We rent equipment to farms and spraying contractors, and I want a battery spraying drone in the fleet. It carries 40 litres. Figure on 4,000 a year. Renters drop things, clip hedges and hose everything down afterwards, so rain, dust, fertiliser and pesticide mist are normal life. Wettable powders go through it too.

In the air it should put out at least 10 litres a minute. The operator has to be able to change droplet size from the remote, and nothing may drip on the neighbour's crop once spraying is off. Peak thrust should be at least 1.7 times the fully loaded weight. Fresh batteries must give at least 5 minutes starting with a full tank. It has to hold its rows to a few centimetres, follow the ground, notice obstacles ahead and show the pilot a picture.

On the ground, two people lift it with the tank empty, so keep it under 65 kg with batteries in. It travels ready built on a trailer deck 1.7 m square, under a cover 0.8 m high. One person in gloves swaps the batteries without tools in under a minute. Filling is from a 50 mm hose. Broken blades and knocked arm ends get fixed at the field edge with ordinary hand tools. And a machine that comes back with a filthy tank shouldn't keep the expensive flying gear stuck in our yard.

**Design reasoning**

**What the brief loads**

The mass budget is 48 kg dry, but adding up pieces, wiring and hoses gives an estimate of 55 kg. I therefore size for 55 + 40 = 95 kg, or 932 N. Hover needs 233 N a rotor. I design each arm for 440 N peak thrust, each handle for 430 N, and nose and atomisers for 100 N knocks.

**1. Four large rotors on a 1.78 m circle**

Motors stand 1,259 mm apart and the discs measure 1,206 mm, so neighbours clear by 53 mm. Six rotors on the same circle could be only about 837 mm across. Disc area would fall from 4.57 to 3.30 m², and ideal hover power would rise by √(4.57/3.30), or 18%. Six would offer some cover against a dead motor; four don't. I chose four for flight time, but the risk stays open: will you take it, or must I draw six? Since 95 kg then falls, the flight controller stops the other three rotors within 0.2 s and holds the aircraft to 5 m/s and 5 m above ground. It is down in 0.2 + √(2 x 5 / 9.81) = 1.2 s and travels 6 m; blade reach adds 1.5 m, and the live rotors' push about 1.6 m. To cover these 9.1 m, wind and sliding, it keeps 15 m from the pilot, whose remote reports its position, and from a field edge ahead. Beside an edge, with no speed toward it, 5 m covers reach and push. Both distances are to be tested over empty ground before release.

**2. Blades fold, arms don't**

With the blades swung parallel, the aircraft fits a square of about 1.52 m. Folding arms would save more room, but each hinge near the frame would carry about 240 N m. Plain 50 x 2 mm tubes in 6061-T6 do the job. At the end of the root sleeve, 440 N x 543 mm / 3,480 mm³ = 69 MPa, against about 240 MPa yield. At the 24 mm port for the controller's leads, 440 N x 191 mm / 2,100 mm³ = 40 MPa, or about 120 at the hole's edge; fatigue there is to be tested.

Each blade turns on a 10 mm shoulder screw held in double shear by hub and top plate. Its pull at full speed is an estimated 7 kN, to be spin-tested. The blades are glass-filled nylon, solid and up to 11 mm thick, moulded as a core and a skin so that neither shot is thick enough to sink.

**3. Direct-drive motors**

At 95 kg a rotor needs about 28 N m x 233/440 = 14.8 N m, against 17 N m rated and 28 N m peak. No reducer is needed. Two 6003 bearings, to be ordered sealed, carry the shaft. The lower one is fixed axially; the upper floats on a wave spring.

**4. A frame that opens like a book**

Two die-cast A380 side frames and their caps clamp the arms, and two 35 x 35 x 4 mm box beams join them. Six M5 bolts close each socket and a seventh passes through the arm. The split lets leads and hoses be laid into the frame rather than threaded through it.

At peak thrust an arm puts 440 N x 0.58 m / √2 = 180 N m of twist into its side frame. A 4.5 mm diagonal brace runs from each arm's inner saddle to the beam pocket to carry it. I estimate up to 143 MPa in the casting. That is a thin margin for A380, so a load test comes first. Before it, brace and ribs must grow until the stress is at most 160 MPa yield / 1.5 = 107 MPa, which adds mass. At 143 MPa the casting misses that by a third. The model below has neither this change nor the bolted arm joint that I ask about at the end; this one bars its release.

**5. Two packs, because one plug can't carry the current**

Hover takes an estimated 260 A at 88 kg, the budget mass with a full tank. At 95 kg that becomes 260 x (95/88)^1.5, or about 290 A, and spraying and electronics take up to 18 A more. With the motors at their rated 376 A together, one 300 A plug would be overloaded; two carry 197 A each. Full thrust puts 389 A through each for seconds: the maker must confirm that overload, or the plugs must grow. Two packs also halve the lift, to about 6.7 kg each.

Each pack has 13 cells of 20 Ah in a sealed sleeve inside a perforated jacket. Together they give 40 Ah / 308 A = 7.8 minutes, or 6.2 with a fifth in reserve. A spring latch holds each pack, which lifts straight out by its grip.

**6. Discs for droplets, squeezed tubes for shut-off**

Pressure nozzles tie droplet size to flow and must be changed by hand. A spinning 60 mm disc sets it by speed. Throwing 5.2 l/min, or 0.087 kg/s, off a 30 mm radius at 16,000 rpm takes 0.087 x 1,675 x 0.03² = 0.13 N m, against 0.16 N m rated. A mix of 1.2 kg/l takes 0.157 N m even before air drag. That leaves nothing in hand, so the discs need a stronger motor.

Each disc has its own peristaltic pump. Rollers leave 4.2 mm for a tube whose two walls make 5 mm, so it is pinched shut at rest. Inside the pump, powders touch only the tube and its connectors, not valves or gears. The 10 mm bore on a 60 mm circle sweeps 14.8 ml a turn; less the 27% or so that the rollers displace, 480 rpm gives about 5.2 l/min a pump.

Beyond the pumps the 8 mm hoses would drain at rest, so a spring-closed valve feeds each disc. A diaphragm keeps powder off its spring. It opens at 0.3 bar. With the aircraft tilted 20°, the hose stands 0.57 m above it. Full thrust is hardest on it with the tank empty, at 1,760 / (55 x 9.81) = 3.3 g; a mix of 1.2 kg/l then presses with 0.57 x 1,200 x 3.3 x 9.81 = 22,100 Pa, or 0.22 bar. The discs spin on for two seconds to throw off the millilitre beyond the valve.

**7. The dirty half comes off**

Tank, pumps, skids and spray controller form one module under the platform. Four M8 bolts from above, two hose unions and one plug under the hood and hub cover separate them. The hoses in the rear arms, the drip valves and the discs stay with the platform, so they must be flushed first. The tank hangs on twelve sealed nuts and rests on a cushioned cross bar.

Tank volume is roughly 0.172 m² front view x 0.278 m mean depth = 48 litres outside. Walls, bevels and rounded corners take about 5. Two 90 mm mouths accept the filling hose.

**8. Making 4,000 a year**

- Side frames, caps, motor bases, bells and controller cases: die-cast A380, with bearing seats turned afterwards. They need draft and even walls.
- Motor mounts, couplings, controller saddles, pack shells and the centre rail: own extrusions, sawn and drilled. Every feature except holes and slits must run along the section.
- Covers, guards, blades, pack heads and sleeves, and pump bodies: injection moulded. Notches lean 3° where the tool halves shut on each other.
- Tank: rotation-moulded HDPE with a 4 mm wall, because it is a closed hollow with three necks.
- Bay sheets, nose frame and pump bracket: laser-cut and bent 5052.
- Bought: cells, stators, magnet rings, bearings, gear motors, atomiser motors, radars, camera, aerials, flow meter, drip valves, fuses and connectors.

**9. Leads and hoses run inside the arms**

Each arm's supply is a pair of 16 mm² silicone leads behind a 125 A fuse. They run through the side frame and tube to a controller beside the motor. The rear arms also carry the spray hose and atomiser cable. Rubber grips the leads where they enter an electronics housing. The rotor controllers have a CAN bus to themselves.

**10. Sensing**

Two RTK aerials hold the rows, one radar looks ahead and one down, and the camera hangs under the nose. The flight controller sits on four gel dampers.

**Assembly**

1. Build motors, controllers, pumps, atomisers and packs on the bench.
2. Fit nuts, float, sump, pumps and spray controller to the tank, then skids and cross bar.
3. Bolt beams to side frames; add tray, busbars, nose and battery bay.
4. Lay in the complete arms with leads and hoses, then close the caps.
5. Lower the platform on the spray module and bolt it.
6. Connect, close the covers, fit propellers, slide in the packs.

**Service**

- A blade needs one shoulder screw and nut; a guard, three M4 screws.
- Changing an arm means opening that side's cap: fourteen M5 and two M8 bolts, with both its arms loose. That is a workshop job.

**Check against the brief**

- 40 litres: about 43 to the brim, but only on a rough sum; take the volume from the model, then confirm by filling.
- 10 l/min: not yet shown; 10.4 on paper leaves almost nothing in hand, and the pumps slow as the packs sag. Below about 46.2 V, or 3.55 V a cell, they miss it, so their motors need a faster gear. Then test with thick mixes, drip valves fitted and packs nearly empty.
- Droplet size from the remote: met by disc speed, though heavy mixes at 16,000 rpm await the stronger motor; spectrum to be tested.
- No drip: pumps and drip valves shut at rest, and the valves hold 0.3 bar against 0.22 on paper; drainage, and clogging by powders, to be tested.
- Thrust 1.7 times weight: met on paper, 1,760 / 932 = 1.9; test on a stand.
- 5 minutes: met on paper at 6.2 with reserve; to be flown.
- 65 kg: met, 55 kg estimated; above my 48 kg budget.
- Trailer: met, about 1.52 m square with blades folded and 670 mm high.
- Battery swap: no tools needed; time in gloves to be tested.
- 50 mm hose: met, 90 mm mouths.
- Field repairs: met for blades and guards, missed for a bent arm; a motor change is to be tested. May a bent arm go to the workshop, or must each get a bolted joint outside its root sleeve, with plugs for its leads and, at the rear, a connector for its spray hose?
- Dirty tank: met for tank and pumps if a clean spray module is at hand, since the skids go with the dirty one; the hoses in the rear arms, the drip valves and the discs need flushing.
- Row holding, ground following, obstacles and picture: equipped; to be tested.
- Washing, chemicals and knocks: to be tested.
- Wettable powders: not yet shown; the tank has no stirrer, so settling is to be tested and a return flow added if they settle.
- 4,000 a year: processes chosen for it; capacity to be confirmed.

Other trade-offs: the sump fittings hang only about 63 mm above flat ground, so stubble can reach them. They need a guard plate, which isn't in the model yet. There is no wired stop button; the pack buttons and the remote stop the motors. Nobody can reach those buttons past turning blades, so the remote has a stop key with its own radio link to a receiver on each pack's board, which opens that pack's switch. The motors start only when both receivers answer. The key sits under a flip-up cover because a slip in flight would drop 95 kg. Its range and false trips are to be tested.

design.py (build123d, millimetres) builds the pieces and their assembly, and ends with product, the parts list, where each made piece names the folder of its shop programs. Its other words: bodies: what moves as one, the first standing still; joins: how the copies of a body hold; joints: a tree, each at 0 in the pose drawn; stops: copies that meet at the end of a range; cables: drawn only; order: each copy with the way it comes from, and how far; show: about six seconds of the product at work; limbs: a latch, tab or flap that bends as part of its piece; carries: the load of its use; yearly: how many are made in a year; spec: the ratings, loads, sizes and flows of such a product; drives: what moves each axis; tools: tool points with their payload; balances: it walks, flies, swims or balances; harnesses: wires and cables with their ends, holds and runs, cut to length. Part 1 of 5:

FILE: design.py
"""Agricultural spraying quadcopter, 40 litres: flying platform, two packs and spray module. x right, y toward the nose, z up."""

import functools
import math
from collections import defaultdict, namedtuple

from build123d import *


# Layout
MOTOR_R, ARM_Z = 890, 520
ARMS = {"front right": (1, 1), "front left": (-1, 1), "rear left": (-1, -1), "rear right": (1, -1)}
ROTOR_ANGLE = {"front right": 47, "front left": 138, "rear left": 128, "rear right": 135}
SIDES = {"right": 1, "left": -1}
WALL, DRAFT = 2.5, 1.5
SHUT_OFF = 3  # the lean of a notch's sides, where cavity and core shut on each other
CORNER_R, RIB_ROOT_R = WALL / 2, 0.8  # the inside corners of mouldings, between walls and at ribs
PITCH = {2: 0.4, 3: 0.5, 4: 0.7, 5: 0.8, 6: 1, 8: 1.25, 10: 1, 16: 1.5}  # M10 and M16 are the fine threads of the hose fittings
CLEAR = {2: 2.4, 3: 3.4, 4: 4.5, 5: 5.5, 6: 6.6, 8: 9}

# Side frames; u runs along an arm from the centre, v across it toward the aircraft's side
FRAME_IN, FRAME_OUT, SOCKET_END, SOCKET_HALF = 129, 192, 325, 46
FRAME_DEPTH, CAP_DEPTH, CLAMP_GAP, FRAME_EDGE = 46, 40, 0.5, 6
SADDLES, SADDLE_T, CLAMP_V, SOCKET_D, BOOT_LENGTH = (244, 294, 310), 4, 33, 54, 22
BEAM, BEAM_WALL, BEAM_Y, BEAM_HALF, BEAM_BOLTS = 35, 4, 83, 187, (141, 177)
SLEEVE_D, BAY_STAY = 13, (168, 512)
BEARER_T, BEARER_U, POCKET_FLOOR = 6, 6, 4.5
BRACE_T, BRACE_KNEE, BRACE_TIP, BRACE_SPUR = 4.5, (139, 110), 4, 0.55  # a brace ends under the arm's leads
MODULE_BOLT, HOSE_PORT, TIE_MOUNT, TIE_BRIDGE = (174, 116), (149, 144), (159, 74), 9
AERIAL_U, AERIAL_SCREWS, AERIAL_STUB, WHIP_V = 271, 15, 19, 50
HANDLE_X, HANDLE_SCREWS, STRAP = 144, 80, (11.6, 77, 1.2)
SEAL_HALF, SEAL_HIGH, SEAL_FLANGE, SQUEEZE, DEEP_SQUEEZE = 27, 26, 7, 0.4, 0.8
SEAL_X = FRAME_IN - SEAL_FLANGE / 2
FRAME_BOTTOM, FRAME_TOP = ARM_Z - FRAME_DEPTH, ARM_Z + CLAMP_GAP + CAP_DEPTH
BEAM_FACE = BEAM_Y + BEAM / 2

# Arms: origin where the motor's axis meets the tube's, x outward
TUBE_D, TUBE_WALL, TUBE_ROOT = 50, 2, 232 - MOTOR_R
MOUNT_HALF, MOUNT_SIDE, DECK_Z, DECK_T, FIN_HALF, FIN_Z, FIN_END = 45, 25, 52, 5, 5, -37, -44
PINCH_X, PINCH_Z, SLIT = 25, 33, 2
MOTOR_SCREWS = [(x, y) for x in (-12, 12) for y in (-35, 35)]
GUARD_SCREWS = [(-20.5, 24), (20.5, 24), (0, FIN_Z)]
GUARD_HALF, GUARD_LOW, GUARD_HIGH = 43, -65, 51
ESC_X, ESC_LENGTH, ESC_WIDTH, ESC_RIM, ESC_HEIGHT = -148, 140, 68, 8, 40
ESC_SCREWS, ESC_SCREW_Z = (-186, -116), 14
ESC_BOARD, ESC_BOARD_SCREWS = (130, 58), [(x, y) for x in (-60.5, 60.5) for y in (-24.5, 24.5)]
ESC_STAND, ESC_GAP, ESC_PAD, ESC_HOT = 2.4, 0.8, 1.1, (-34, 32, -14, 14)  # bosses, room for the gap filler, its free height, and the cooled field
ESC_POWER_X, ESC_POWER_Y, ESC_SIGNAL_X, ESC_PORT_X, PORT_D = -41, 5.5, -50, -43, 24
ESC_PHASE_X, PHASE_PITCH, PHASE_TERMINAL, PHASE_Z, ESC_SEAL_T = 52, 12, (9, 5), 31.8, 2
TERMINAL_X, TERMINAL_LENGTH, OUTLET_X = -62, 31, -68
SADDLE_SCREW_X, KEEL_T, CLOCK_X = -135, 4, 22  # screws whose tips locate saddle and mount on the tube
BOARD_T, ESC_BOARD_T = 1.6, 2

# Rotor motors, heights from the arm's axis
MOTOR_D, STATOR_D, STATOR_BORE, STACK_Z, STACK, TEETH, MAGNETS = 146, 136, 100, 65, 27, 36, 42
RING_Z, RING_TOP, BELL_TOP = 61, 99, 103
BEARING_6003, BEARINGS_Z, BEARING_SEAT_D = (17, 22.8, 35, 10), (60, 84), 34.98  # N7 for the lower 6003 bearing
FLOATING_SEAT_D, WAVE_ROOM = 35.01, 2  # H7 for the upper one, which a wave spring lifts
HUB_Z, HUB_T, HUB_GAP, PLATE_T, PIVOT_X = 118, 7, 12, 4, 58
HUB_SCREWS = [(x, y) for x in (-17, 17) for y in (-11, 11)]
HUB_WAIST, HUB_END, POST_D, SHAFT_HEAD = 25, 17, 16, (22, 3)
BLADE_Z, ROOT_D, ROOT_T, BLADE_SWING = HUB_Z + HUB_T + HUB_GAP / 2, 37, 10, (-110, 126)
# Blade rows: distance from the pivot, leading edge, chord, its height, pitch angle, thickness
BLADE_ROWS = [(0, 17, 34, 0, 0, 9.4), (25, 20, 42, 0, 1, 9.4), (55, 25, 60, 3, 10, 10.5), (85, 33, 92, 10, 17, 11), (115, 38, 109, 14, 20, 11),
              (160, 38, 108, 15, 19.5, 10.5), (220, 35, 98, 13, 17.5, 9.5), (290, 31, 86, 10, 15.5, 8), (360, 27, 74, 8, 13.5, 6.5),
              (430, 22, 61, 5, 12, 5), (475, 18, 53, 4, 11.5, 4), (507, 15, 46, 3, 10.5, 3.5), (529, 10, 37, -1, 10, 3), (545, 1, 20, -12, 10, 2.5)]
CAMBER = 0.04
# A blade's core: its share of the thickness, its distance from the leading edge, where it ends on each row's chord, and the rows with pips
CORE_SHARE, CORE_NOSE, CORE_REAR, PIP_ROWS = 0.33, 4, (0.88, 0.9, 0.82, 0.74, 0.74, 0.73, 0.71, 0.66, 0.58, 0.46, 0.36), (4, 6, 8, 9)

# Stalks: origin at the knuckle, the disc toward -z
KNUCKLE, KNUCKLE_D, STALK_SPLAY, STALK_SWING = (-17, -90), 50, 20, 30
CHEEK_SCREWS, CHEEK_DEPTH, FORK_HALF = 13, 16, 9
CHEEK_WEB, NUT_POCKET, TONGUE_HALF, STOP_R, STOP_PIN = 3, 4, 8, 15, (6, 28)
STALK_OFFSET = FIN_HALF + CHEEK_DEPTH + FORK_HALF
STALK_END, HOUSING_TOP, HOUSING_END, HOUSING_D, HOUSING_SCREW_Z = -196, -184, -244, 40, -190
SPIN_FACE, SPIN_SCREWS, FEED_Z, DISC_Z, DISC_D, DISC_TEETH = -224, 9.5, -236, -252, 60, 72
STALK_VENTS, STALK_SLOT, STALK_SLOT_AT = (-180, -172, -164), (5, 24), (7, -164)
HOUSING_SEAMS, SEAM_WIDTH, SEAM_DEPTH = (-203, -227), 0.8, 0.4

# Spray module
SKID_D, SKID_WALL, SKID_BEND, SKID_X, SKID_Z, FOOT_X, HUMP_X, HUMP_Z = 30, 1.5, 60, 195, 428, 288, 272, 92
COUPLING_Y, COUPLING_LENGTH, SKID_BOLTS = 90, 80, (-15, 15)
SKID_END, FOOT_Z = COUPLING_Y - COUPLING_LENGTH / 2, SKID_D / 2
SKID_PATH = [(SKID_X, SKID_END, SKID_Z), (SKID_X, 255, SKID_Z), (FOOT_X, 432, FOOT_Z), (FOOT_X, 237, FOOT_Z), (HUMP_X, 150, HUMP_Z),
             (HUMP_X, -108, HUMP_Z), (FOOT_X, -205, FOOT_Z), (FOOT_X, -425, FOOT_Z), (SKID_X, -180, SKID_Z), (SKID_X, -SKID_END, SKID_Z)]
BAR_D, BAR_HALF, BAR_Y = 20, 254, -25
CUSHION_X, CUSHION_LENGTH, CUSHION_TABLE, CUSHION_SQUEEZE = 52, 60, 6, 1.5
TEE_SCREWS = [(24, -20), (24, 20), (-34, -19), (-34, 19)]
TANK_BOTTOM, TANK_TOP, TANK_REAR, TANK_FRONT, TANK_HALF, TANK_ROUND, TANK_WALL, NECK_Y = 108, 398, -94, 200, 366, 24, 4, 45
TANK_FRONT_VIEW = [(85, TANK_BOTTOM), (TANK_HALF, 215), (TANK_HALF - 6, 342), (205, TANK_TOP)]
TANK_SIDE_VIEW = [(-65, TANK_BOTTOM), (130, TANK_BOTTOM), (TANK_FRONT, 250), (TANK_FRONT, TANK_TOP), (TANK_REAR, TANK_TOP), (TANK_REAR, 220)]
TANK_CHINS = [((side * 352, 148, 346), (side * 5, 3, -3)) for side in (1, -1)]
FILLER, FILLER_TILT, FILLER_D, SUMP_D, SUMP_Z = (282, 416), 18, 108, 56, 88
NUT_FLANGE, TANK_BOLT_X, TANK_BOLT_Y = 2, (124, 148), 64
BRACKET_BOLTS = [(x, z) for x in (-82, 82) for z in (245, 345)]
FLOAT_AT, FLOAT_EARS, SPRAY_MODULE_Y = (-22, 118), 24, 15
PUMP_X, PUMP_Y, SHELF_Z, SHELF_T = 50, -130, 182, 2.5
# Pump inside, from the shelf's underside
RACE_R, PUMP_DEPTH, PUMP_REAR, PUMP_TUBE, PUMP_TUBE_Z, ROLLER_D, ROLLER_R, ROLLER_LENGTH = 37.5, 42, -46, 15, -23, 20, 23.3, 23
PUMP_SCREWS, GEAR_SCREWS = [(0, 43.5), (-43.5, -32), (43.5, -32)], 32
LOOP_R, PORT_Y, METER_Z, METER_SCREWS = RACE_R - PUMP_TUBE / 2, -56, 322, [(-30, 343), (30, 343)]
BEARING_688 = (8, 10.6, 16, 5)
STUB_D, COVER_SEAT_D, ROLLER_BORE = 8.005, 16.01, 9.98  # k5 and H7 for the 688 bearing, and the press seat of the HK0609
SEAT_LEAD = 0.6

# Packs: origin in the middle of the shell's top
PACK_X, PACK_Y, PACK_Z, PACK_W, PACK_L, SHELL_H, SHELL_WALL, HEAD_H = 60, -220, 548, 108, 170, 249, 2.2, 54
PACK_PORTS = [(x, y) for x in (-47.5, 47.5) for y in (-78.5, 78.5)]
RIB_X, PLUG_Y, PLUG_SCREWS, BMS_Z = 26, 101, 46, 12
CELL, CELLS, TAB_Y, TAB_WIDTH, TAB_T, LINK_T = (6.3, 137, 238), 13, 30, 28, 0.5, 2
CELL_PAD, END_PAD, CELL_SLEEVE, SLEEVE_WALL = 10, 4, (103.2, 148.4), 2
BMS_SCREWS = [(x, y) for x in (-43.5, 43.5) for y in (-56.5, 0)]
GRIP_SCREWS, GRIP_FLOOR, BUTTON_AT, BUTTON_D = (-43, 57), 24, (18, 5), 12
GRIP_HALF, GRIP_LEG, GRIP_CLEAR, GRIP_BAR = 8, 12, 30, 10
GRIP_SEAL, GRIP_SEAL_SEAT, PACK_VENT, PACK_VENT_D = (4.5, 1), (6.8, 0.75), (0, 78.5), 4
SIDE_POCKET_X, SIDE_POCKET_LENGTH, SIDE_POCKET_FLOOR = 44, 56, 32
BAY_HALF, BAY_REAR, BAY_LOW, BAY_HIGH, BAY_T, BAY_FLANGE = 128, -319, 455, 545, 2, 97
BAY_BOLTS = [(x, z) for x in (-109, 109) for z in (494, 511)]
BAY_LAP, BAY_LAP_BOLTS = 26, [(BAY_REAR + 16, z) for z in (467, 500, 533)]
CATCH_W, CATCH_T, CATCH_REACH, CATCH_PLAY = 16, 4.2, 2.5, 1
RAIL_Z, RAIL_SCREWS = 504, [(x, y) for x in (-20, 20) for y in (-34, 26)]
CENTRE_LOW, CENTRE_MOUTH, CENTRE_BOLTS = 438, 12, [(x, z) for x in (-10, 10) for z in (494, 511)]
LATCH_X, LATCH_SCREWS, LATCH_T, TAIL_Z, TAIL_SCREWS = 44, (478, 490), 0.8, 501, (-25, 25)
BAY_NUTS = [(side * LATCH_X, z) for side in (1, -1) for z in LATCH_SCREWS] + [(0, TAIL_Z + z) for z in TAIL_SCREWS]

# Centre compartment and nose
TRAY_HALF, TRAY_FLOOR, COVER_Z, COVER_TOP = 127, 514, ARM_Z + WALL + 1, 632
COVER_SCREWS = [(x, y) for x in (-108, 0, 108) for y in (-94.5, 94.5)]
DIMPLE, DIMPLE_D, DIMPLE_FLOOR, FINGER_HALF, FINGER_Y, FINGER_DEPTH = (103, 48), 11, 589, 27, 68, 8
PLUS_Z, MINUS_Z, BUSBAR_T, LUG_X, PLUS_Y, MINUS_Y = 528, 542, 5, 14, -44, -70
FUSE_PITCH, FUSE_TAB, MEGA_PITCH, MEGA_TAB, LUG_T = 30, 1, 50.8, 1.5, 1.5  # MIDI and MEGA fuses, and the ring lugs
PLUS_STUDS, MINUS_STUDS = (40, 16), (16, 7)
PLUS_POSTS, MINUS_POST, PLUS_FEED, MINUS_FEED = [(-34, 0), (34, 0)], (0, 34), (-26, 40), (0, 22)
HUB_BOARD, HUB_BOARD_Y, HUB_BAY, STANDOFF = (120, 92), 12, (26, 22), 50
NOSE_SEAL_X, NOSE_SEAL_Y, NOSE_NOTCH, SOCKET_NECK, SOCKET_NOTCH = 28, 87, (36, 14), (49, 22.5), (53, 24.5)
HUB_POSTS = [(x, y) for x in (-50, 50) for y in (-41, 41)]
PAYLOAD_PORT, GROMMET_PANEL, HUB_GASKET_T = (94, 40), 3, 1.2
TRAY_DRAINS = [(x, y) for x in (-110, 110) for y in (-53, 53)]
NOSE_HALF, NOSE_END, NOSE_T, NOSE_Z, NOSE_LEAN = 72, 318, 2, ARM_Z - BEAM, 3
STAY_X, STAY, STAY_SPAN = 44, (12, 10), (67, 231)
NOSE_BOLTS, STAY_BOLTS = ([(x, y) for x in (-STAY_X, STAY_X) for y in rows] for rows in ((75, 91), (112, 225)))
CLINCH_HOLE = 4.2  # for M3 self-clinching nuts
HOOD_Z, HOOD_SCREWS, HOOD_SCREW_Z, THUMB_PAD = 540, (120, 280), 549, (116, 8, 0.7)
FLIGHT_Y, MODULE, MODULE_EARS, MODULE_DECK, MODULE_BOARD = 190, (102, 116), 58, 9, (94, 74)
MODULE_SCREWS, MODULE_RIMS, MODULE_WAY = [(x, y) for x in (-41, 41) for y in (-20, 20)], (7.5, 16.5), 12
DAMPER, DAMPER_SPOTS = 10, [(x, y) for x in (-MODULE_EARS, MODULE_EARS) for y in (-28, 28)]
RADAR, RADAR_D, RADAR_LENGTH, RADAR_SCREWS, RADAR_LEAD_Z = (368, 518), 90, 160, 40, 503
TERRAIN_AT, CAMERA_AT, CAMERA_PORT, SENSOR_SCREWS, CAMERA_SCREWS, CHIN_Z = (26, 268), (-26, 378), (-26, 282), 20, 25, 452

# Supply, and the places of the sockets along the boards' edges
VOLTS, HOVER_AMPS, ROTOR_AMPS, PHASE_AMPS, SPIN_AMPS, SOCKET_PEG = 48.1, 65, 94, 113, 6.5, 5.6
WIRE_D = {"supply": 7.6, "phase": 8.5, "bus": 3.5, "power": 5.7, "pump": 5, "link": 4.6, "sensor": 3.9, "feeder": 1.8}
HUB_SOCKETS = {"feed": 28, "front": 0, "rear": -15, "atomiser": -28, "link": 16, "pack": 36}
SPRAY_SOCKETS = {"feed": 22, "pump": 7, "meter": 24}
FLIGHT_SOCKETS = {"link": 8, "sensor": 26}
GNSS_X, GNSS_JACK, RADIO_AT, RADIO_JACK = 26, (-6, -32, 1.3), (24, 3), (6.2, -5.9, 3.2)

UP, DOWN = Vector(0, 0, 1), Vector(0, 0, -1)
Bore = namedtuple("Bore", "at along d depth tapped blind", defaults=(False, False))


# ---------------------------------------------------------------- features

def lean(height, angle=DRAFT):
    return abs(height) * math.tan(math.radians(angle))


def polar(r, angle):
    return r * math.cos(math.radians(angle)), r * math.sin(math.radians(angle))


def rect(x0, x1, y0, y1):
    return [(x0, y0), (x1, y0), (x1, y1), (x0, y1)]


def centred(width, height, x=0, y=0):
    return rect(x - width / 2, x + width / 2, y - height / 2, y + height / 2)


def symmetric(half):
    """A whole outline from its right half, which is listed upward."""
    return [*half, *((-p[0], *p[1:]) for p in reversed(half))]


def inset(points, by):
    """An anticlockwise outline with every side moved inward."""
    corners, moved = [Vector(*p[:2]) for p in points], []
    for a, b, c in zip(corners[-1:] + corners, corners, corners[1:] + corners[:1]):
        n, m = UP.cross(b - a).normalized(), UP.cross(c - b).normalized()
        moved.append(tuple(b + (n + m) * (by / (1 + n.dot(m))))[:2])
    return moved


def rounded(points, radii, closed=True):
    """Lines through the points, with an arc of its radius at each corner."""
    points, corners = [Vector(p) for p in points], []
    for a, b, c, r in zip(points[-1:] + points, points, points[1:] + points[:1], radii):
        u, v = (a - b).normalized(), (c - b).normalized()
        half = math.radians(u.get_angle(v)) / 2
        corners.append((b + u * (r / math.tan(half)), b + (u + v).normalized() * (r / math.sin(half) - r), b + v * (r / math.tan(half))) if r else (b,))
    edges = []
    for k, corner in enumerate(corners if closed else corners[:-1]):
        if len(corner) > 1:
            edges.append(Edge.make_three_point_arc(*corner))
        onward = corners[(k + 1) % len(corners)][0]
        if (onward - corner[-1]).length > 1e-6:
            edges.append(Edge.make_line(corner[-1], onward))
    return Wire(edges)


def outline(points, r=0, holes=()):
    """A flat face; a third number in a point is that corner's own radius."""
    wire = lambda loop: rounded([p[:2] for p in loop], [p[2] if len(p) > 2 else r for p in loop])
    return Face(wire(points), [wire(hole) for hole in holes])


def disc(d, x=0, y=0):
    return Face(Wire.make_circle(d / 2, Plane((x, y, 0))))


def hexagon(flats):
    return outline([polar(flats / math.sqrt(3), a) for a in range(0, 360, 60)])


def slab(face, z0, z1, plane=Plane.XY):
    return Solid.extrude(plane.offset(z0) * face, plane.z_dir * (z1 - z0))


def prism(points, r, *levels):
    """A drafted body through levels of (height, inset)."""
    return Solid.make_loft([Pos(0, 0, z) * outline(inset(points, by), r).outer_wire() for z, by in levels], ruled=True)


def drafted(points, r, z0, z1, angle=DRAFT):
    """A body of that outline at z0, which narrows toward z1."""
    return prism(points, r, (z0, 0), (z1, lean(z1 - z0, angle)))


def peg(at, way, d, length, angle=0):
    """A cylinder, or a cone that narrows by that draft along its way."""
    plane = Plane(origin=at, z_dir=way)
    return Solid.make_cone(d / 2, d / 2 - lean(length, angle), length, plane) if angle else Solid.make_cylinder(d / 2, length, plane)


def pegs(spots, z0, z1, d, angle=0):
    return [peg((x, y, z0), UP if z1 > z0 else DOWN, d, abs(z1 - z0), angle) for x, y in spots]


def rib(a, b, root, tip, thick, angle=1):
    """A rib from a to b that is thick at its tip and grows toward its root."""
    a, b = Vector(*a), Vector(*b)
    side = UP.cross(b - a).normalized() * (thick / 2)
    return drafted([tuple(p)[:2] for p in (a - side, b - side, b + side, a + side)], 0, tip, root, -angle)


def half_section(points):
    """The (radius, height) section of a round piece."""
    return Plane.XZ * outline(points)


def ring_section(bore, d, z0, z1, edge=0):
    r0, r1 = bore / 2, d / 2
    return half_section([(r0, z0), (r1 - edge, z0), (r1, z0 + edge), (r1, z1 - edge), (r1 - edge, z1), (r0, z1)] if edge else rect(r0, r1, z0, z1))


def faceted(front, side, r, wall=0, bevels=()):
    """A body with these front (x, z) and side (y, z) views, bevels (point, normal) and every edge rounded; with wall, the room inside it."""
    core = slab(outline(inset(front, r)), -600, 600, Plane.XZ) & slab(outline(inset(side, r)), -600, 600, Plane.YZ)
    for at, normal in bevels:
        core = core - slab(outline(centred(1200, 1200)), -r, 300, Plane(at, z_dir=normal))
    return core.solid().offset_3d([], r - wall, kind=Kind.ARC)


def above(body, z):
    return (body & slab(outline(centred(900, 900)), z, z + 300)).solid()


def edges_at(body, z, way=UP):
    return body.edges().filter_by(lambda edge: all(abs((edge @ t).dot(way) - z) < 0.001 for t in (0, 0.5, 1)))


def inside_corners(piece, edges=None):
    """The edges, of all or of these, where two faces meet in a notch."""
    sides = defaultdict(list)
    for face in piece.faces():
        for edge in face.edges():
            sides[edge].append((face, edge))

    def notch(edge):
        (left, run), (right, _) = sides[edge][0], sides[edge][-1]
        return left.normal_at(run @ 0.5).cross(right.normal_at(run @ 0.5)).dot(run % 0.5) < -0.4
    return (edges or piece.edges()).filter_by(notch)


def eased(body, z, r):
    """A body whose edges at that height are rounded."""
    return body.fillet(r, edges_at(body, z))


def pocketed(body, pockets):
    """A body less these pockets, with their rims rounded."""
    rest = (body - pockets).solid()
    return rest.fillet(CORNER_R, new_edges(body, *pockets, combined=rest))


def strip(points, thick, r):
    """The edge view of bent sheet whose right-hand face runs through the points."""
    path, near, far = [Vector(*p) for p in points], [], []
    ways = [(b - a).normalized() for a, b in zip(path, path[1:])]
    for p, u, v in zip(path, ways[:1] + ways, ways + ways[-1:]):
        turn, q = u.cross(v).Z, p + UP.cross(u + v) * (thick / (1 + u.dot(v)))
        bent = abs(turn) > 1e-6
        near.append((p.X, p.Y, bent * (r + thick * (turn > 0))))
        far.append((q.X, q.Y, bent * (r + thick * (turn < 0))))
    return outline(near + far[::-1])


def cut(*bodies):
    add(list(bodies), mode=Mode.SUBTRACT)


def drill(bores):
    """Drilled and tapped holes; a blind thread has its core hole and the drill's point under it."""
    tools = []
    for at, along, d, depth, tapped, blind in bores:
        at, along = Vector(at), Vector(along).normalized()
        tools.append(peg(at - along * 0.3, along, d, depth + 0.3))
        if blind:
            core, deep = d - PITCH[d], depth + 3 * PITCH[d]
            tools += [peg(at, along, core, deep), Solid.make_cone(core / 2, 0, 0.3 * core, Plane(origin=at + along * deep, z_dir=along))]
    cut(*tools)


def cored(spots, depth, d):
    """Holes through a casting's floor, drafted both ways from its middle."""
    return [hole for end in (depth - WALL - 1, depth + 1) for hole in pegs(spots, depth - WALL / 2, end, d, -3)]


def wells(spots, floor, top, d, wall=WALL):
    """Screw wells: the bodies that stand in a shell's room, and the hollows in them."""
    return pegs(spots, floor - wall, top, d + 2 * wall, -DRAFT), pegs(spots, floor, top + 1, d, -DRAFT)


# ---------------------------------------------------------------- flying platform

def socket(u, v=0, end=1):
    """A place on the right frame's front (end 1) or rear socket."""
    return (u + v) / math.sqrt(2), end * (u - v) / math.sqrt(2)


CLAMP_BOLTS = [socket(u, v, end) for end in (1, -1) for u in SADDLES for v in (-CLAMP_V, CLAMP_V)]
CROSS_BOLTS = [socket(SADDLES[0], 0, end) for end in (1, -1)]
STRAP_BOLTS = [socket(SADDLES[0], v, end) for end in (1, -1) for v in (-CLAMP_V, 0, CLAMP_V)]
MODULE_BOLTS = [(MODULE_BOLT[0], end * MODULE_BOLT[1]) for end in (1, -1)]
BEAM_SEATS = [(x, y) for x in BEAM_BOLTS for y in (-BEAM_Y, BEAM_Y)]
HANDLE_SEATS = [(HANDLE_X, y) for y in (-HANDLE_SCREWS, HANDLE_SCREWS)]
AERIAL_SEATS = [socket(AERIAL_U + u, 0, end) for end in (1, -1) for u in (-AERIAL_SCREWS, AERIAL_SCREWS)]
SIDE_FRAME_BORES = [Bore((*p, FRAME_DEPTH), DOWN, 8, FRAME_DEPTH - BEAM, True) for p in BEAM_SEATS]
STAY_FACE = BAY_HALF + 0.05
SIDE_FRAME_BORES += [Bore((STAY_FACE + 0.1, end * BAY_STAY[0], ARM_Z - BAY_STAY[1]), (1, 0, 0), 5, 6.4, True) for end in (1, -1)]
FRAME_CAP_BORES = [Bore((*p, CAP_DEPTH), DOWN, d, depth, True) for spots, d, depth in ((HANDLE_SEATS, 5, 9), (AERIAL_SEATS, 3, 5)) for p in spots]


@functools.cache
def frame_body(depth, wall=0):
    flank = SOCKET_HALF * math.sqrt(2)
    front = [(FRAME_OUT, FRAME_OUT - flank), socket(SOCKET_END, SOCKET_HALF), socket(SOCKET_END, -SOCKET_HALF), (FRAME_IN, FRAME_IN + flank)]
    plan, knee = [(x, -y) for x, y in reversed(front)] + front, depth - FRAME_EDGE
    return prism(inset(plan, wall), 8 - wall, (0, 0), (knee - 0.4 * wall, lean(knee)), (depth - wall, lean(knee) + FRAME_EDGE - 0.6 * wall))


def tube_beds(z):
    return [peg((*socket(MOTOR_R + TUBE_ROOT, 0, end), z), (1, end, 0), SOCKET_D, 100) for end in (1, -1)]


def frame_half(depth, axis_z):
    """What both castings of a side frame share: shell, saddles, ribs and bolt columns. Inside"""
    floor, root = depth - WALL, depth - 1
    add(frame_body(depth))
    cut(frame_body(depth, WALL))
    webs = [rib(socket(u, -50, end), socket(u, 50, end), root, 0, SADDLE_T) for u in SADDLES for end in (1, -1)]
    webs += [rib((FRAME_IN, y), (FRAME_OUT, y), root, depth - 9, 2, 2) for y in (-40, 40)]
    webs += [rib(p, (FRAME_OUT + 3, p[1]), root, 3, 2) for p in MODULE_BOLTS]
    add([web & frame_body(depth, WALL / 2) for web in webs])
    add(pegs(CLAMP_BOLTS, 0, root, 11, -DRAFT) + pegs(MODULE_BOLTS, 0, root, 15, -DRAFT) + pegs(CROSS_BOLTS, 20, root, 11, -2))
    for spots, d in ((CLAMP_BOLTS + CROSS_BOLTS, CLEAR[5]), (MODULE_BOLTS, CLEAR[8])):
        cut(*pegs(spots, floor, -1, d, -1), *pegs(spots, floor, depth + 1, d, -2))
    cut(*tube_beds(axis_z))


POCKET_HALF = BEAM / 2 + 2.2


def beam_notches():
    return [drafted(centred(8, BEAM + 0.6, FRAME_IN, y), 0, BEAM + 0.3, -1, -SHUT_OFF) for y in (-BEAM_Y, BEAM_Y)]


def brace_lines():
    """From the outer clamp bolt to a knee before the inner beam bolt, on to the pocket, and a spur from its middle to the module bolt's column."""
    start, knee, column = Vector(socket(SADDLES[0] - SADDLE_T, CLAMP_V)), Vector(BRACE_KNEE), Vector(MODULE_BOLT)
    middle = (start + knee) / 2
    return [(start, knee), (knee + Vector(0, BRACE_T / 2), Vector(knee.X, BEAM_Y + POCKET_HALF)), (middle, middle + (column - middle) * BRACE_SPUR)]


def make_side_frame():
    with BuildPart() as frame:
        frame_half(FRAME_DEPTH, 0)
        add(pegs(BEAM_SEATS, BEAM, FRAME_DEPTH - 1, 15, -3))
        # A pocket round each beam, with a thick floor and bearers under its bolts
        webs = [rib((FRAME_IN, y), (FRAME_OUT, y), FRAME_DEPTH - 1, 1, 2.5) for y in (end * BEAM_Y + v for end in (1, -1) for v in (-POCKET_HALF, POCKET_HALF))]
        webs += [rib((x + u, y - POCKET_HALF), (x + u, y + POCKET_HALF), FRAME_DEPTH - 1, BEAM, BEARER_T, 2) for x, y in BEAM_SEATS for u in (-BEARER_U, BEARER_U)]
        webs += [slab(outline(rect(FRAME_IN, FRAME_OUT, y - POCKET_HALF, y + POCKET_HALF)), FRAME_DEPTH - POCKET_FLOOR, FRAME_DEPTH - 1) for y in (-BEAM_Y, BEAM_Y)]
        # A diagonal brace keeps the open channel from twisting between each arm's inner saddle and its beam
        webs += [rib((a.X, end * a.Y), (b.X, end * b.Y), FRAME_DEPTH - 1, BRACE_TIP, BRACE_T) for a, b in brace_lines() for end in (1, -1)]
        add([web & frame_body(FRAME_DEPTH, WALL / 2) for web in webs])
        cut(*beam_notches())
        # A land for the gate, and pads for the bay
        add(drafted(rect(STAY_FACE, FRAME_IN + 1, -52, 52), 0, 0, 3, 0.6))
        for y in (-BAY_STAY[0], BAY_STAY[0]):
            add([drafted(rect(STAY_FACE, FRAME_IN + 2, y - 8, y + 8), 0, 0, 16, 0.6), rib((FRAME_IN + 3.6, y - 5), (FRAME_IN + 3.6, y + 5), FRAME_DEPTH - 1, 0, 3.8, 0.6) & frame_body(FRAME_DEPTH, 1)])
        # The cap lands on the module bolts' columns
        add([Pos(*p) * (peg((0, 0, 0), DOWN, 14.6, CLAMP_GAP, 5) - peg((0, 0, 0), DOWN, 10.8, CLAMP_GAP, -5)) for p in MODULE_BOLTS])
        cut(*cored([(HOSE_PORT[0], end * HOSE_PORT[1]) for end in (1, -1)], FRAME_DEPTH, 16.4))
        drill(SIDE_FRAME_BORES)
    return frame.part


def cap_notch():
    return drafted(centred(12, 2 * SEAL_HALF, FRAME_IN + 1), 0, COVER_Z + SEAL_HIGH - ARM_Z - CLAMP_GAP, -1, -SHUT_OFF)


def make_frame_cap():
    with BuildPart() as cap:
        frame_half(CAP_DEPTH, -CLAMP_GAP)
        cut(cap_notch())
        # A raised strap across each socket, under its inner row of bolts
        add([Pos(*p) * Rot(0, 0, 45 * end) * drafted(centred(*STRAP[:2]), 5, CAP_DEPTH, CAP_DEPTH + STRAP[2], 10) for p, end in zip(CROSS_BOLTS, (1, -1))])
        cut(*pegs(STRAP_BOLTS, CAP_DEPTH - WALL, CAP_DEPTH + 2, CLEAR[5], -2))
        add([peg(Vector(b.at) + DOWN * b.depth, UP, 2 * b.d + 1, b.depth - 1, -3) for b in FRAME_CAP_BORES])
        cut(*cored([socket(AERIAL_U, AERIAL_STUB, end) for end in (1, -1)], CAP_DEPTH, 10))
        # Ways for the aerial feeders through the inner saddles
        cut(*(rib(socket(SADDLES[0] - 6, AERIAL_STUB, end), socket(SADDLES[0] + 6, AERIAL_STUB, end), 1, CAP_DEPTH + FEEDER_Z + 3, 7, 2) for end in (1, -1)))
        drill(FRAME_CAP_BORES)
    return cap.part


def beam_bores(front):
    """Holes of a cross beam, drawn where the front one lies; the rear one is turned half round."""
    bores = [Bore((side * x, BEAM_Y, z), way, d, BEAM_WALL) for z, way, d in ((ARM_Z, DOWN, SLEEVE_D + 0.5), (NOSE_Z, UP, CLEAR[8])) for x in BEAM_BOLTS for side in (-1, 1)]
    bores += [Bore((x, y, ARM_Z), DOWN, 3, BEAM_WALL, True) for x, y in COVER_SCREWS + corners(*TIE_MOUNT) if y > 0]
    if front:
        return bores + [Bore((*p, NOSE_Z), UP, 4, BEAM_WALL, True) for p in NOSE_BOLTS]
    return bores + [Bore((x, BEAM_FACE, z), (0, -1, 0), 4, BEAM_WALL, True) for x, z in BAY_BOLTS + SOCKET_BOLTS + CENTRE_BOLTS]


SOCKET_EARS, SOCKET_EAR_Z = 30, 502
SOCKET_BOLTS = [(side * PACK_X + x, SOCKET_EAR_Z) for side in (1, -1) for x in (-SOCKET_EARS, SOCKET_EARS)]


def make_front_beam(front=True):
    with BuildPart() as beam:
        with BuildSketch(Plane.YZ):
            with Locations((BEAM_Y, ARM_Z - BEAM / 2)):
                Rectangle(BEAM, BEAM)
                Rectangle(BEAM - 2 * BEAM_WALL, BEAM - 2 * BEAM_WALL, mode=Mode.SUBTRACT)
        extrude(amount=BEAM_HALF, both=True)
        drill(beam_bores(front))
    return beam.part


SLEEVE = (8.5, SLEEVE_D, BEAM - BEAM_WALL)


def make_beam_sleeve():
    return make_ring(*SLEEVE)


def make_rear_beam():
    return make_front_beam(front=False)


@functools.cache
def handle_body(wall=0):
    return above(faceted(symmetric([(15, -20), (13, 83)]), [(-105, -20), (131, -20), (130, 10), (66, 83), (-36, 83), (-102, 48)], 6, wall), 0)


def handle_window(grow=0):
    return slab(outline(inset([(-60, -20), (70, -20), (66, 32), (48, 60), (-26, 60), (-56, 40)], -grow), 8 + grow), -20, 20, Plane.YZ)


def make_handle():
    posts, hollows = wells([(0, -HANDLE_SCREWS), (0, HANDLE_SCREWS)], WALL, 80, 10)
    with BuildPart() as handle:
        add(handle_body())
        cut(handle_body(WALL))
        add([post & handle_body(WALL / 2) for post in posts])
        add([rib((-16, y), (16, y), 82, 63, 1.4) & handle_body(WALL / 2) for y in (-20, 10, 40)])
        cut(handle_window(), *hollows, *pegs([(0, -HANDLE_SCREWS), (0, HANDLE_SCREWS)], -1, 4, CLEAR[5]))
    return handle.part


def tray_body(wall=0):
    floor = TRAY_FLOOR - WALL + wall
    return eased(drafted(inset(centred(2 * TRAY_HALF - 12, 2 * BEAM_Y - BEAM - 3), wall), 10 - wall, ARM_Z + WALL, floor, 3), floor, CORNER_R + WALL - wall)


STANDOFFS = [(x, y + HUB_BOARD_Y) for x, y in HUB_POSTS]
INSERT = (5, 6, 8)


def make_hub_tray():
    with BuildPart() as tray:
        add([slab(outline(centred(2 * TRAY_HALF, 2 * BEAM_FACE - 1), 5), ARM_Z, ARM_Z + WALL), tray_body()])
        fillet(inside_corners(tray, edges_at(tray, ARM_Z)), CORNER_R)
        cut(tray_body(WALL))
        fillet(tray.faces().sort_by(Axis.Z)[-1].inner_wires()[0].edges(), CORNER_R)
        for spots, top in ((PLUS_POSTS, PLUS_Z), ([MINUS_POST], MINUS_Z)):
            add(pegs(spots, top, TRAY_FLOOR - 1, 7.5, -1))
            cut(*pegs(spots, top, TRAY_FLOOR + 0.5, 2.8, 0.5))
        add(pegs(FUSED_STUDS, PLUS_Z + BUSBAR_T, TRAY_FLOOR - 1, 11, -1))
        fillet(edges_at(tray, TRAY_FLOOR).filter_by(lambda edge: edge.is_closed), RIB_ROOT_R)
        cut(*pegs(FUSED_STUDS, PLUS_Z + BUSBAR_T, TRAY_FLOOR + 0.5, 5.8, 0.8), *pegs(FUSED_STUDS, PLUS_Z + BUSBAR_T, PLUS_Z + BUSBAR_T - INSERT[2], INSERT[1]))
        add(pegs([PAYLOAD_PORT], TRAY_FLOOR - 1, TRAY_FLOOR - WALL + GROMMET_PANEL, 28))
        cut(*pegs(STANDOFFS + TRAY_DRAINS, TRAY_FLOOR + 1, TRAY_FLOOR - 4, CLEAR[3]), *pegs([PAYLOAD_PORT], TRAY_FLOOR + 1, TRAY_FLOOR - 4, 20))
        cut(*pegs(COVER_SCREWS, ARM_Z - 1, COVER_Z, CLEAR[3]))
    return tray.part


def make_hub_gasket():
    with BuildPart() as gasket:
        with BuildSketch():
            RectangleRounded(2 * TRAY_HALF, 2 * BEAM_FACE - 1, 5)
            RectangleRounded(2 * TRAY_HALF - 22, 2 * BEAM_Y, 8, mode=Mode.SUBTRACT)
            with Locations(*COVER_SCREWS):
                Circle(CLEAR[3] / 2, mode=Mode.SUBTRACT)
        extrude(amount=HUB_GASKET_T)
    return gasket.part


@functools.cache
def cover_body(wall=0):
    """The compartment's cover: dimpled shoulders that fall toward the handles, a scoop in its rear slope, and a finger pocket behind the hood."""
    body = faceted(symmetric([(123, 500), (120, 575), (72, COVER_TOP)]), [(-89, 500), (89, 500), (85, COVER_TOP), (-42, COVER_TOP), (-86, 600)], 10, wall)
    scoop = prism(inset(rect(-44, 44, -110, -50), -wall), 6 + wall, (604 - wall, 0), (COVER_TOP + 2 - wall, -3))
    pocket = drafted(inset(rect(-FINGER_HALF, FINGER_HALF, FINGER_Y, 110), -wall), 5 + wall, COVER_TOP - FINGER_DEPTH - wall, COVER_TOP + 2, -5)
    dimples = pegs([(-DIMPLE[0], end * DIMPLE[1]) for end in (1, -1)], DIMPLE_FLOOR - wall, COVER_TOP, DIMPLE_D + 2 * wall, -3)
    dimples += [dimple.mirror(Plane.YZ) for dimple in dimples]
    return above(pocketed(body, [eased(tool, tool.vertices().sort_by(Axis.Z)[0].Z, CORNER_R + wall) for tool in (scoop, pocket, *dimples)]), COVER_Z)


def cover_notches():
    """Ways for the arm leads, the pack sockets and the nose cables"""
    ways = [(centred(20, 2 * SEAL_HALF, side * 122), SEAL_HIGH) for side in (1, -1)]
    ways += [(centred(wide, 26, side * x, y), high) for (wide, high), x, y in ((SOCKET_NOTCH, PACK_X, -92), (NOSE_NOTCH, NOSE_SEAL_X, 92)) for side in (1, -1)]
    return [drafted(plan, 0, COVER_Z + high, COVER_Z - 1, -SHUT_OFF) for plan, high in ways]


def make_hub_cover():
    with BuildPart() as cover:
        add([cover_body(), slab(outline(centred(2 * TRAY_HALF, 2 * BEAM_FACE - 1), 5), COVER_Z, COVER_Z + WALL)])
        fillet(inside_corners(cover, edges_at(cover, COVER_Z + WALL)), CORNER_R)
        cut(cover_body(WALL))
        cut(*cover_notches(), *pegs(COVER_SCREWS, COVER_Z - 1, COVER_Z + 4, CLEAR[3]))
    return cover.part


def notch_filler(wide, high, squeeze=DEEP_SQUEEZE):
    """A seal's face, which the cover's drafted notch squeezes all round."""
    return outline(symmetric([(wide / 2 + lean(high, SHUT_OFF) + squeeze, 0), (wide / 2 + squeeze, high + squeeze, 1)]))


# Where each lead passes a seal: across it, and above its foot
SIDE_WAYS = {"plus": (16.5, 10), "minus": (5.5, 10), "bus": (4.5, 19.5), "atomiser": (-13.5, 19.5), "feeder": (21, 19.5)}
NOSE_WAYS = {"link": (HUB_SOCKETS["link"] - NOSE_SEAL_X, 7), "rear": (5, 7), "front": (12, 7)}


def make_cable_seal():
    """A sleeve between cover and side frame, whose web grips each lead in a hole of its own. The knife cuts that let the leads in are left out"""
    plan = rect(-SEAL_HALF, SEAL_HALF, 0, SEAL_HIGH)
    pairs = [(SIDE_WAYS[way], WIRE_D[wire]) for way, wire in (("plus", "supply"), ("minus", "supply"), ("bus", "bus"), ("feeder", "feeder"))]
    with BuildPart() as seal:
        extrude(notch_filler(2 * SEAL_HALF, SEAL_HIGH), amount=8, both=True)
        extrude(outline(rect(-SEAL_HALF - 4, SEAL_HALF + 4, 3, SEAL_HIGH + 4), 2), amount=SEAL_FLANGE / 2 + SQUEEZE, both=True)
        cut(*(slab(outline(inset(plan, 2), 4), side * 2, side * 9) for side in (1, -1)))
        cut(*(hole for (x, y), d in pairs for hole in pegs([(x, y), (-x, y)], -3, 3, d)), *pegs([SIDE_WAYS["atomiser"]], -3, 3, WIRE_D["power"]))
    return seal.part


def make_nose_seal():
    with BuildPart() as seal:
        extrude(notch_filler(*NOSE_NOTCH), amount=3, both=True)
        cut(*(peg((*at, -4), UP, WIRE_D["link" if way == "link" else "feeder"], 8) for way, at in NOSE_WAYS.items()))
    return seal.part


def make_socket_seal():
    with BuildPart() as seal:
        extrude(notch_filler(*SOCKET_NOTCH, SQUEEZE), amount=4, both=True)
        cut(slab(outline(centred(SOCKET_NECK[0], 2 * SOCKET_NECK[1])), -5, 5))
    return seal.part


def corners(x, y):
    return [(sx * x, sy * y) for sx, sy in ARMS.values()]


PLUS_LUGS = [(side * (PACK_X - MEGA_PITCH) + LUG_X, PLUS_Y) for side in (1, -1)]
FUSED_STUDS = corners(PLUS_STUDS[0] + FUSE_PITCH, PLUS_STUDS[1]) + [(PLUS_FEED[0] - FUSE_PITCH, PLUS_FEED[1])]
MINUS_LUGS = [(side * PACK_X - LUG_X, MINUS_Y) for side in (1, -1)]
PLUS_BORES = [Bore((*p, BUSBAR_T), DOWN, d, BUSBAR_T, True) for spots, d in ((corners(*PLUS_STUDS) + [PLUS_FEED], 5), (PLUS_LUGS, 6)) for p in spots]
MINUS_BORES = [Bore((*p, BUSBAR_T), DOWN, d, BUSBAR_T, True) for spots, d in ((corners(*MINUS_STUDS), 5), ([MINUS_FEED], 4)) for p in spots]


def busbar(plan, lugs, posts, bores):
    with BuildPart() as bar:
        extrude(outline(plan, 3), amount=BUSBAR_T, dir=UP)
        cut(*pegs(lugs, 0, BUSBAR_T, CLEAR[6]), *pegs(posts, 0, BUSBAR_T, 4))
        drill(bores)
    return bar.part


def make_plus_busbar():
    plan = [(-4, -54), (32, -54), (32, -24), (48, -24), (48, 24), (-19, 24), (-19, 47), (-33, 47), (-33, 24), (-48, 24), (-48, -24), (-4, -24)]
    return busbar(plan, [], PLUS_POSTS, PLUS_BORES)


def make_minus_busbar():
    plan = [(84, -80), (84, -59), (-3, -59), (-3, -15), (25, -15), (25, 15), (8, 15), (8, 41), (-8, 41), (-8, 15), (-25, 15), (-25, -59), (-84, -59), (-84, -80)]
    return busbar(plan, MINUS_LUGS, [MINUS_POST], MINUS_BORES)


def nose_side(z):
    """Half the nose frame's width at that height."""
    return NOSE_HALF - lean(z - NOSE_Z + NOSE_T, NOSE_LEAN)


def hood_seat(side, y, out=0):
    """A point on a hood screw's axis, so far outside the nose frame, and the way out."""
    way = Vector(side * math.cos(math.radians(NOSE_LEAN)), 0, math.sin(math.radians(NOSE_LEAN)))
    return Vector(side * nose_side(HOOD_SCREW_Z), y, HOOD_SCREW_Z) + way * out, way


DAMPER_SEATS = [(x, FLIGHT_Y + y) for x, y in DAMPER_SPOTS]


def make_nose_frame():
    low, top = NOSE_Z - NOSE_T, 592
    channel = strip([(-nose_side(top), top), (-NOSE_HALF, low), (NOSE_HALF, low), (nose_side(top), top)], NOSE_T, 2.5)
    with BuildPart() as nose:
        add(slab(channel, -(BEAM_FACE + 3), -(NOSE_END - 20), Plane.XZ))
        for side in (1, -1):
            at, way = hood_seat(side, 0)
            flank = Plane(origin=at, x_dir=(0, 1, 0), z_dir=way * side)
            cut(slab(outline([(215, 45), (305, 8), (305, 60), (215, 60)]), -5, 5, flank))
            cut(*(peg(hood_seat(side, y, 1)[0], -way, CLINCH_HOLE, 5) for y in HOOD_SCREWS))
        add(slab(strip([(BEAM_Y - 16, low), (NOSE_END, low), (NOSE_END, HOOD_Z - 2)], NOSE_T, 2.5), -60, 60, Plane.YZ))
        # Holes for the beam, the flight controller and the sensors
        small = DAMPER_SEATS + [(TERRAIN_AT[0] + x, TERRAIN_AT[1]) for x in (-SENSOR_SCREWS, SENSOR_SCREWS)]
        for spots, d in ((NOSE_BOLTS + STAY_BOLTS, CLEAR[4]), (small, CLEAR[3]), ([TERRAIN_AT, CAMERA_PORT], 12)):
            cut(*pegs(spots, low - 1, NOSE_Z + 1, d))
        cut(*(peg((x, NOSE_END + 1, z), (0, -1, 0), d, 4) for x, z, d in ((-RADAR_SCREWS, RADAR[1], CLEAR[4]), (RADAR_SCREWS, RADAR[1], CLEAR[4]), (0, RADAR_LEAD_Z, 13))))
    return nose.part


STAY_BORES = [Bore((0, y, 0), DOWN, CLEAR[4], STAY[1]) for x, y in NOSE_BOLTS + STAY_BOLTS if x > 0]


def make_nose_stay():
    with BuildPart() as stay:
        extrude(outline(rect(-STAY[0] / 2, STAY[0] / 2, *STAY_SPAN)), amount=STAY[1], dir=DOWN)
        drill(STAY_BORES)
    return stay.part


@functools.cache
def hood_body(wall=0):
    front = symmetric([(nose_side(510) + WALL, 510), (nose_side(604) + WALL, 604), (40, 640)])
    return above(faceted(front, [(89, 510), (NOSE_END + 2, 510), (NOSE_END - 2, 574), (205, 616), (92, COVER_TOP)], 14, wall), HOOD_Z)


def hood_notches():
    return [slab(outline([(130, 530), (236, 530), (228, 570), (205, 586), (150, 586)], 4), -85, 85, Plane.YZ)]


def hood_pins(side, length=6):
    return [peg(hood_seat(side, y, -2)[0], (side, 0, 0), 3.8, length) for y in HOOD_SCREWS]


def make_hood():
    with BuildPart() as hood:
        add(hood_body())
        cut(hood_body(WALL))
        cut(*hood_notches(), *hood_pins(1), *hood_pins(-1))
        # A sunk thumb pad at its rear edge
        cut(drafted(symmetric([(FINGER_HALF + 2, 86), (FINGER_HALF - 6, THUMB_PAD[0])]), 3, COVER_TOP - THUMB_PAD[1], COVER_TOP + 2, -5) - hood_body(THUMB_PAD[2]))
    return hood.part

def make_module_base():
    plan = centred(*MODULE)
    with BuildPart() as base:
        add(drafted(inset(plan, -0.2), 4, 0, MODULE_RIMS[0]))
        extrude(outline(inset(centred(*(2 * size for size in DAMPER_SPOTS[-1])), -6), 6), amount=WALL)
        cut(drafted(inset(plan, 2), 2, MODULE_RIMS[0] + 1, WALL))
        add(pegs(MODULE_SCREWS, MODULE_DECK - BOARD_T, 1, 6, -DRAFT))
        cut(*pegs(MODULE_SCREWS, MODULE_DECK, 1, 2.3, 0.5), *pegs([(-MODULE_EARS, 0), (MODULE_EARS, 0)], -1, 4, CLEAR[5]), *pegs(DAMPER_SPOTS, -1, 4, CLEAR[3]))
    return base.part


# The leads of each module: x, the end that they leave by, and their kind
FEEDER_X = {arm: sx * GNSS_X + GNSS_JACK[0] if sy > 0 else sx * RADIO_AT[0] + RADIO_JACK[0] for arm, (sx, sy) in ARMS.items()}
FLIGHT_WAYS = [(x, -1, "feeder") for x in FEEDER_X.values()] + [(side * FLIGHT_SOCKETS["link"], -1, "link") for side in (1, -1)]
FLIGHT_WAYS += [(k * FLIGHT_SOCKETS["sensor"], 1, "sensor") for k in (-1, 0, 1)]
SPRAY_WAYS = [(SPRAY_SOCKETS["feed"], 1, "power"), (FLOAT_AT[0], 1, "bus"), (SPRAY_SOCKETS["meter"], -1, "sensor"), *((side * SPRAY_SOCKETS["pump"], -1, "pump") for side in (1, -1))]
LID_RIM, LID_TOP, LID_WELL = MODULE_RIMS[1] - MODULE_DECK, 19, 6.6


def way_pins(ways, length=6):
    return [peg((x, end * (MODULE[1] / 2 - 3.6), MODULE_WAY), (0, end, 0), WIRE_D[wire], length) for x, end, wire in ways]


def make_flight_seal(ways=FLIGHT_WAYS):
    """A rubber frame, grooved for the rims of base and lid, that grips each lead in a hole. The knife cuts that let the leads in are left out"""
    band = lambda half: outline(inset(centred(*MODULE), 1 - half), 3 + half) - outline(inset(centred(*MODULE), 1 + half), 3 - half)
    low, high = MODULE_RIMS
    with BuildPart() as seal:
        add(slab(band(2.5).face(), low - 2, high + 2))
        cut(slab(band(1.1).face(), low - 3, low - DEEP_SQUEEZE), slab(band(1.1).face(), high + DEEP_SQUEEZE, high + 3))
        cut(*way_pins(ways))
    return seal.part


def make_spray_seal():
    return make_flight_seal(SPRAY_WAYS)


def lid_body(wall=0):
    view = lambda size: symmetric([(size / 2 + 0.5, -10), (size / 2 - 0.3, LID_TOP)])
    return above(faceted(*map(view, MODULE), 4, wall), LID_RIM)


def make_module_lid():
    """Its screw wells land on the board."""
    posts, hollows = wells(MODULE_SCREWS, 2, LID_TOP - 1, LID_WELL, 2)
    with BuildPart() as lid:
        add(lid_body())
        cut(lid_body(2))
        add(posts)
        cut(*hollows, *pegs(MODULE_SCREWS, -1, 3, 3.2), *pegs([(0, 0)], LID_TOP - 3, LID_TOP, 4))
    return lid.part


def rail_frames(side):
    """The seats of a pack's rear and side rail: z toward the pack, y up."""
    return [Plane((side * (PACK_X + RIB_X), BAY_REAR + BAY_T, RAIL_Z), (-1, 0, 0), (0, 1, 0)).location,
            Plane((side * (BAY_HALF - BAY_T), PACK_Y, RAIL_Z), (0, -side, 0), (-side, 0, 0)).location]


def lap_holes():
    return [peg((-BAY_HALF - 5, *p), (1, 0, 0), CLEAR[4], 2 * BAY_HALF + 10) for p in BAY_LAP_BOLTS]


def make_right_bay_side(side=1):
    path = [(side * x, y) for x, y in ((BAY_HALF, BAY_REAR + 5), (BAY_HALF, -BEAM_FACE), (BAY_FLANGE, -BEAM_FACE))]
    skirt = outline([(-305, BAY_LOW), (-150, 414, 10), (-112, 414, 6), (-112, BAY_LOW)])
    with BuildPart() as bay:
        add(slab(strip(path[::side], BAY_T, 2.5), BAY_LOW, BAY_HIGH))
        add(slab(skirt, side * (BAY_HALF - BAY_T), side * BAY_HALF, Plane.YZ))
        cut(*(rail_frames(side)[1] * hole for hole in pegs(RAIL_SCREWS, 1, -4, 3.2)), *lap_holes())
        cut(*(peg((x, -BEAM_FACE + 1, z), (0, -1, 0), CLEAR[4], 4) for x, z in BAY_BOLTS), peg((0, -BAY_STAY[0], BAY_STAY[1]), (side, 0, 0), CLEAR[5], BAY_HALF + 1))
    return bay.part


def make_left_bay_side():
    return make_right_bay_side(side=-1)


def make_bay_back():
    half = [(BAY_HALF + BAY_T, BAY_REAR), (BAY_HALF + BAY_T, BAY_REAR + BAY_LAP)]
    with BuildPart() as bay:
        add(slab(strip([(-x, y) for x, y in reversed(half)] + half, BAY_T, 2.5), BAY_LOW, BAY_HIGH))
        cut(*(rail_frames(side)[0] * hole for side in (1, -1) for hole in pegs(RAIL_SCREWS, 1, -4, 3.2)), *lap_holes())
        cut(*(rail_frames(side)[0] * slab(outline(centred(14, 54, 0, -4), 5), 1, -4) for side in (1, -1)))
        cut(*(peg((x, BAY_REAR - 1, z), (0, 1, 0), d, 4) for spots, d in ((BAY_NUTS, CLINCH_HOLE), (CENTRE_BOLTS, CLEAR[4])) for x, z in spots))
    return bay.part


def make_battery_rail():
    """Two guides with a flared mouth."""
    top = PACK_Z - RAIL_Z
    plan, guide = rect(-26, 26, -top, top), [(2.2, -top - 1), (4.8, -top - 1), (4.8, top - 14), (7.4, top + 1), (4.8, top + 1), (2.2, top - 13.6)]
    with BuildPart() as rail:
        extrude(outline(inset(plan, -4)), amount=WALL)
        add([drafted([(side * x, y) for x, y in guide[::side]], 0, 1, 11.5, 0.6) for side in (1, -1)] + pegs(RAIL_SCREWS, 8.5, 1, 6, -DRAFT))
        fillet(rail.edges(Select.NEW), CORNER_R)
        add(drafted(plan, 4, 0, 12, 0.6), mode=Mode.INTERSECT)
        cut(*pegs(RAIL_SCREWS, -0.1, 9, 2.2, -0.5))
    return rail.part


def centre_section():
    """A web between the packs, with a groove for each one's inner rib and a foot at each end."""
    rear, front = BAY_REAR + BAY_T, -BEAM_FACE
    guides = [outline(centred(11, 4.6, 0, PACK_Y + side * 4.6), 0.5) for side in (1, -1)]
    half = [(4, rear + WALL), (4, rear), (15, rear), (15, rear + 5), (WALL / 2, rear + 5), (WALL / 2, front - WALL), (15, front - WALL), (15, front)]
    return (outline(symmetric(half), 0.8) + guides).face()


CENTRE_BORES = [Bore((x, BAY_REAR + BAY_T, z), (0, 1, 0), 4, 5, True) for x, z in CENTRE_BOLTS] + [Bore((x, -BEAM_FACE, z), (0, -1, 0), CLEAR[4], WALL) for x, z in CENTRE_BOLTS]
CENTRE_SPOT = Bore((0, PACK_Y, PACK_Z), DOWN, CENTRE_MOUTH, 0.5)


def make_centre_rail():
    """Both heads rest on its guides, whose mouth is spotted as a lead-in."""
    with BuildPart() as rail:
        add(slab(centre_section(), CENTRE_LOW, PACK_Z))
        drill([*CENTRE_BORES, CENTRE_SPOT])
        cut(Solid.make_cone(CENTRE_MOUTH / 2, 0, 0.3 * CENTRE_MOUTH, Plane(CENTRE_SPOT.at, z_dir=DOWN).offset(CENTRE_SPOT.depth)))
    return rail.part


def make_battery_latch():
    """A leaf whose window drops over a tongue of the pack's head."""
    foot, wide = LATCH_SCREWS[0] - 7, CATCH_W / 2 + CATCH_PLAY + 4
    with BuildPart() as latch:
        add(slab(strip([(BAY_REAR, foot), (BAY_REAR, PACK_Z + 10), (BAY_REAR - 7, PACK_Z + 22)], LATCH_T, 3.2), -wide, wide, Plane.YZ))
        cut(*(slab(outline(centred(20, 80, side * 17, PACK_Z - 47), 3), 300, 330, Plane.XZ) for side in (1, -1)))
        cut(slab(outline(inset(centred(CATCH_W, CATCH_T, 0, PACK_Z + CATCH_T / 2), -CATCH_PLAY), 1), 300, 330, Plane.XZ))
        cut(*(peg((0, BAY_REAR + 1, z), (0, -1, 0), 3.2, 3) for z in LATCH_SCREWS))
    return latch.part


def tail_body(wall=0):
    return above(faceted(symmetric([(58, -10), (57, 22)]), symmetric([(45, -10), (44, 22)]), 5, wall), 0)


def tail_notches():
    return [drafted(centred(32, 16, side * (LATCH_X + 1), 44), 0, 8, -1, -SHUT_OFF) for side in (1, -1)]


def make_tail_cover():
    spots = [(0, y) for y in TAIL_SCREWS]
    posts, hollows = wells(spots, 2, 21, 7, 2)
    with BuildPart() as cover:
        add(tail_body())
        cut(tail_body(2), *tail_notches())
        add(posts)
        cut(*hollows, *pegs(spots, -1, 3, 3.2))
    return cover.part


# ---------------------------------------------------------------- packs

def shell_section():
    plan = centred(PACK_W, PACK_L)
    ribs = [outline(centred(4, PACK_L + 6, x), 1) for x in (-RIB_X, RIB_X)] + [outline(centred(PACK_W + 6, 4), 1)]
    x, y = PACK_W / 2 - SHELL_WALL, PACK_L / 2 - SHELL_WALL
    room = symmetric([(x - 8.5, -y, 1), (x - 8.5, 8.5 - y, 4), (x, 8.5 - y, 1), (x, y - 8.5, 1), (x - 8.5, y - 8.5, 4), (x - 8.5, y, 1)])
    return (outline(plan, 8) + ribs - outline(room) - [disc(3.3, *p) for p in PACK_PORTS]).face()


VENT_ROWS = [-SHELL_H + 38 + 16 * k for k in range(8)]
SHELL_BORES = [Bore((x, s * PACK_L / 2, z), (0, -s, 0), 5.5, SHELL_WALL) for s in (1, -1) for x in (-38, -16, 16, 38) for z in VENT_ROWS]
SHELL_BORES += [Bore((s * PACK_W / 2, y, z), (-s, 0, 0), 5.5, SHELL_WALL) for s in (1, -1) for y in (-66, -38, 38, 66) for z in VENT_ROWS]
SHELL_BORES += [Bore((*p, z), way, 4, 12, True) for z, way in ((-WALL, DOWN), (-SHELL_H, UP)) for p in PACK_PORTS]


def make_battery_shell():
    """The perforated jacket round the sealed cell sleeve."""
    with BuildPart() as shell:
        add(slab(shell_section(), -SHELL_H, -WALL))
        drill(SHELL_BORES)
    return shell.part


def sleeve_body(wall=0):
    return drafted(inset(centred(*CELL_SLEEVE), wall), 3 - wall, -WALL, -SHELL_H, 0.5)


def make_cell_sleeve():
    """Bonded to foot and lid with sealant, it keeps water from the cells."""
    with BuildPart() as sleeve:
        add(sleeve_body())
        cut(sleeve_body(SLEEVE_WALL))
    return sleeve.part


TAB_WINDOWS = [centred(86, TAB_WIDTH + 4, 0, y) for y in (-TAB_Y, TAB_Y)]
PLUG_BODY = (46, 21)
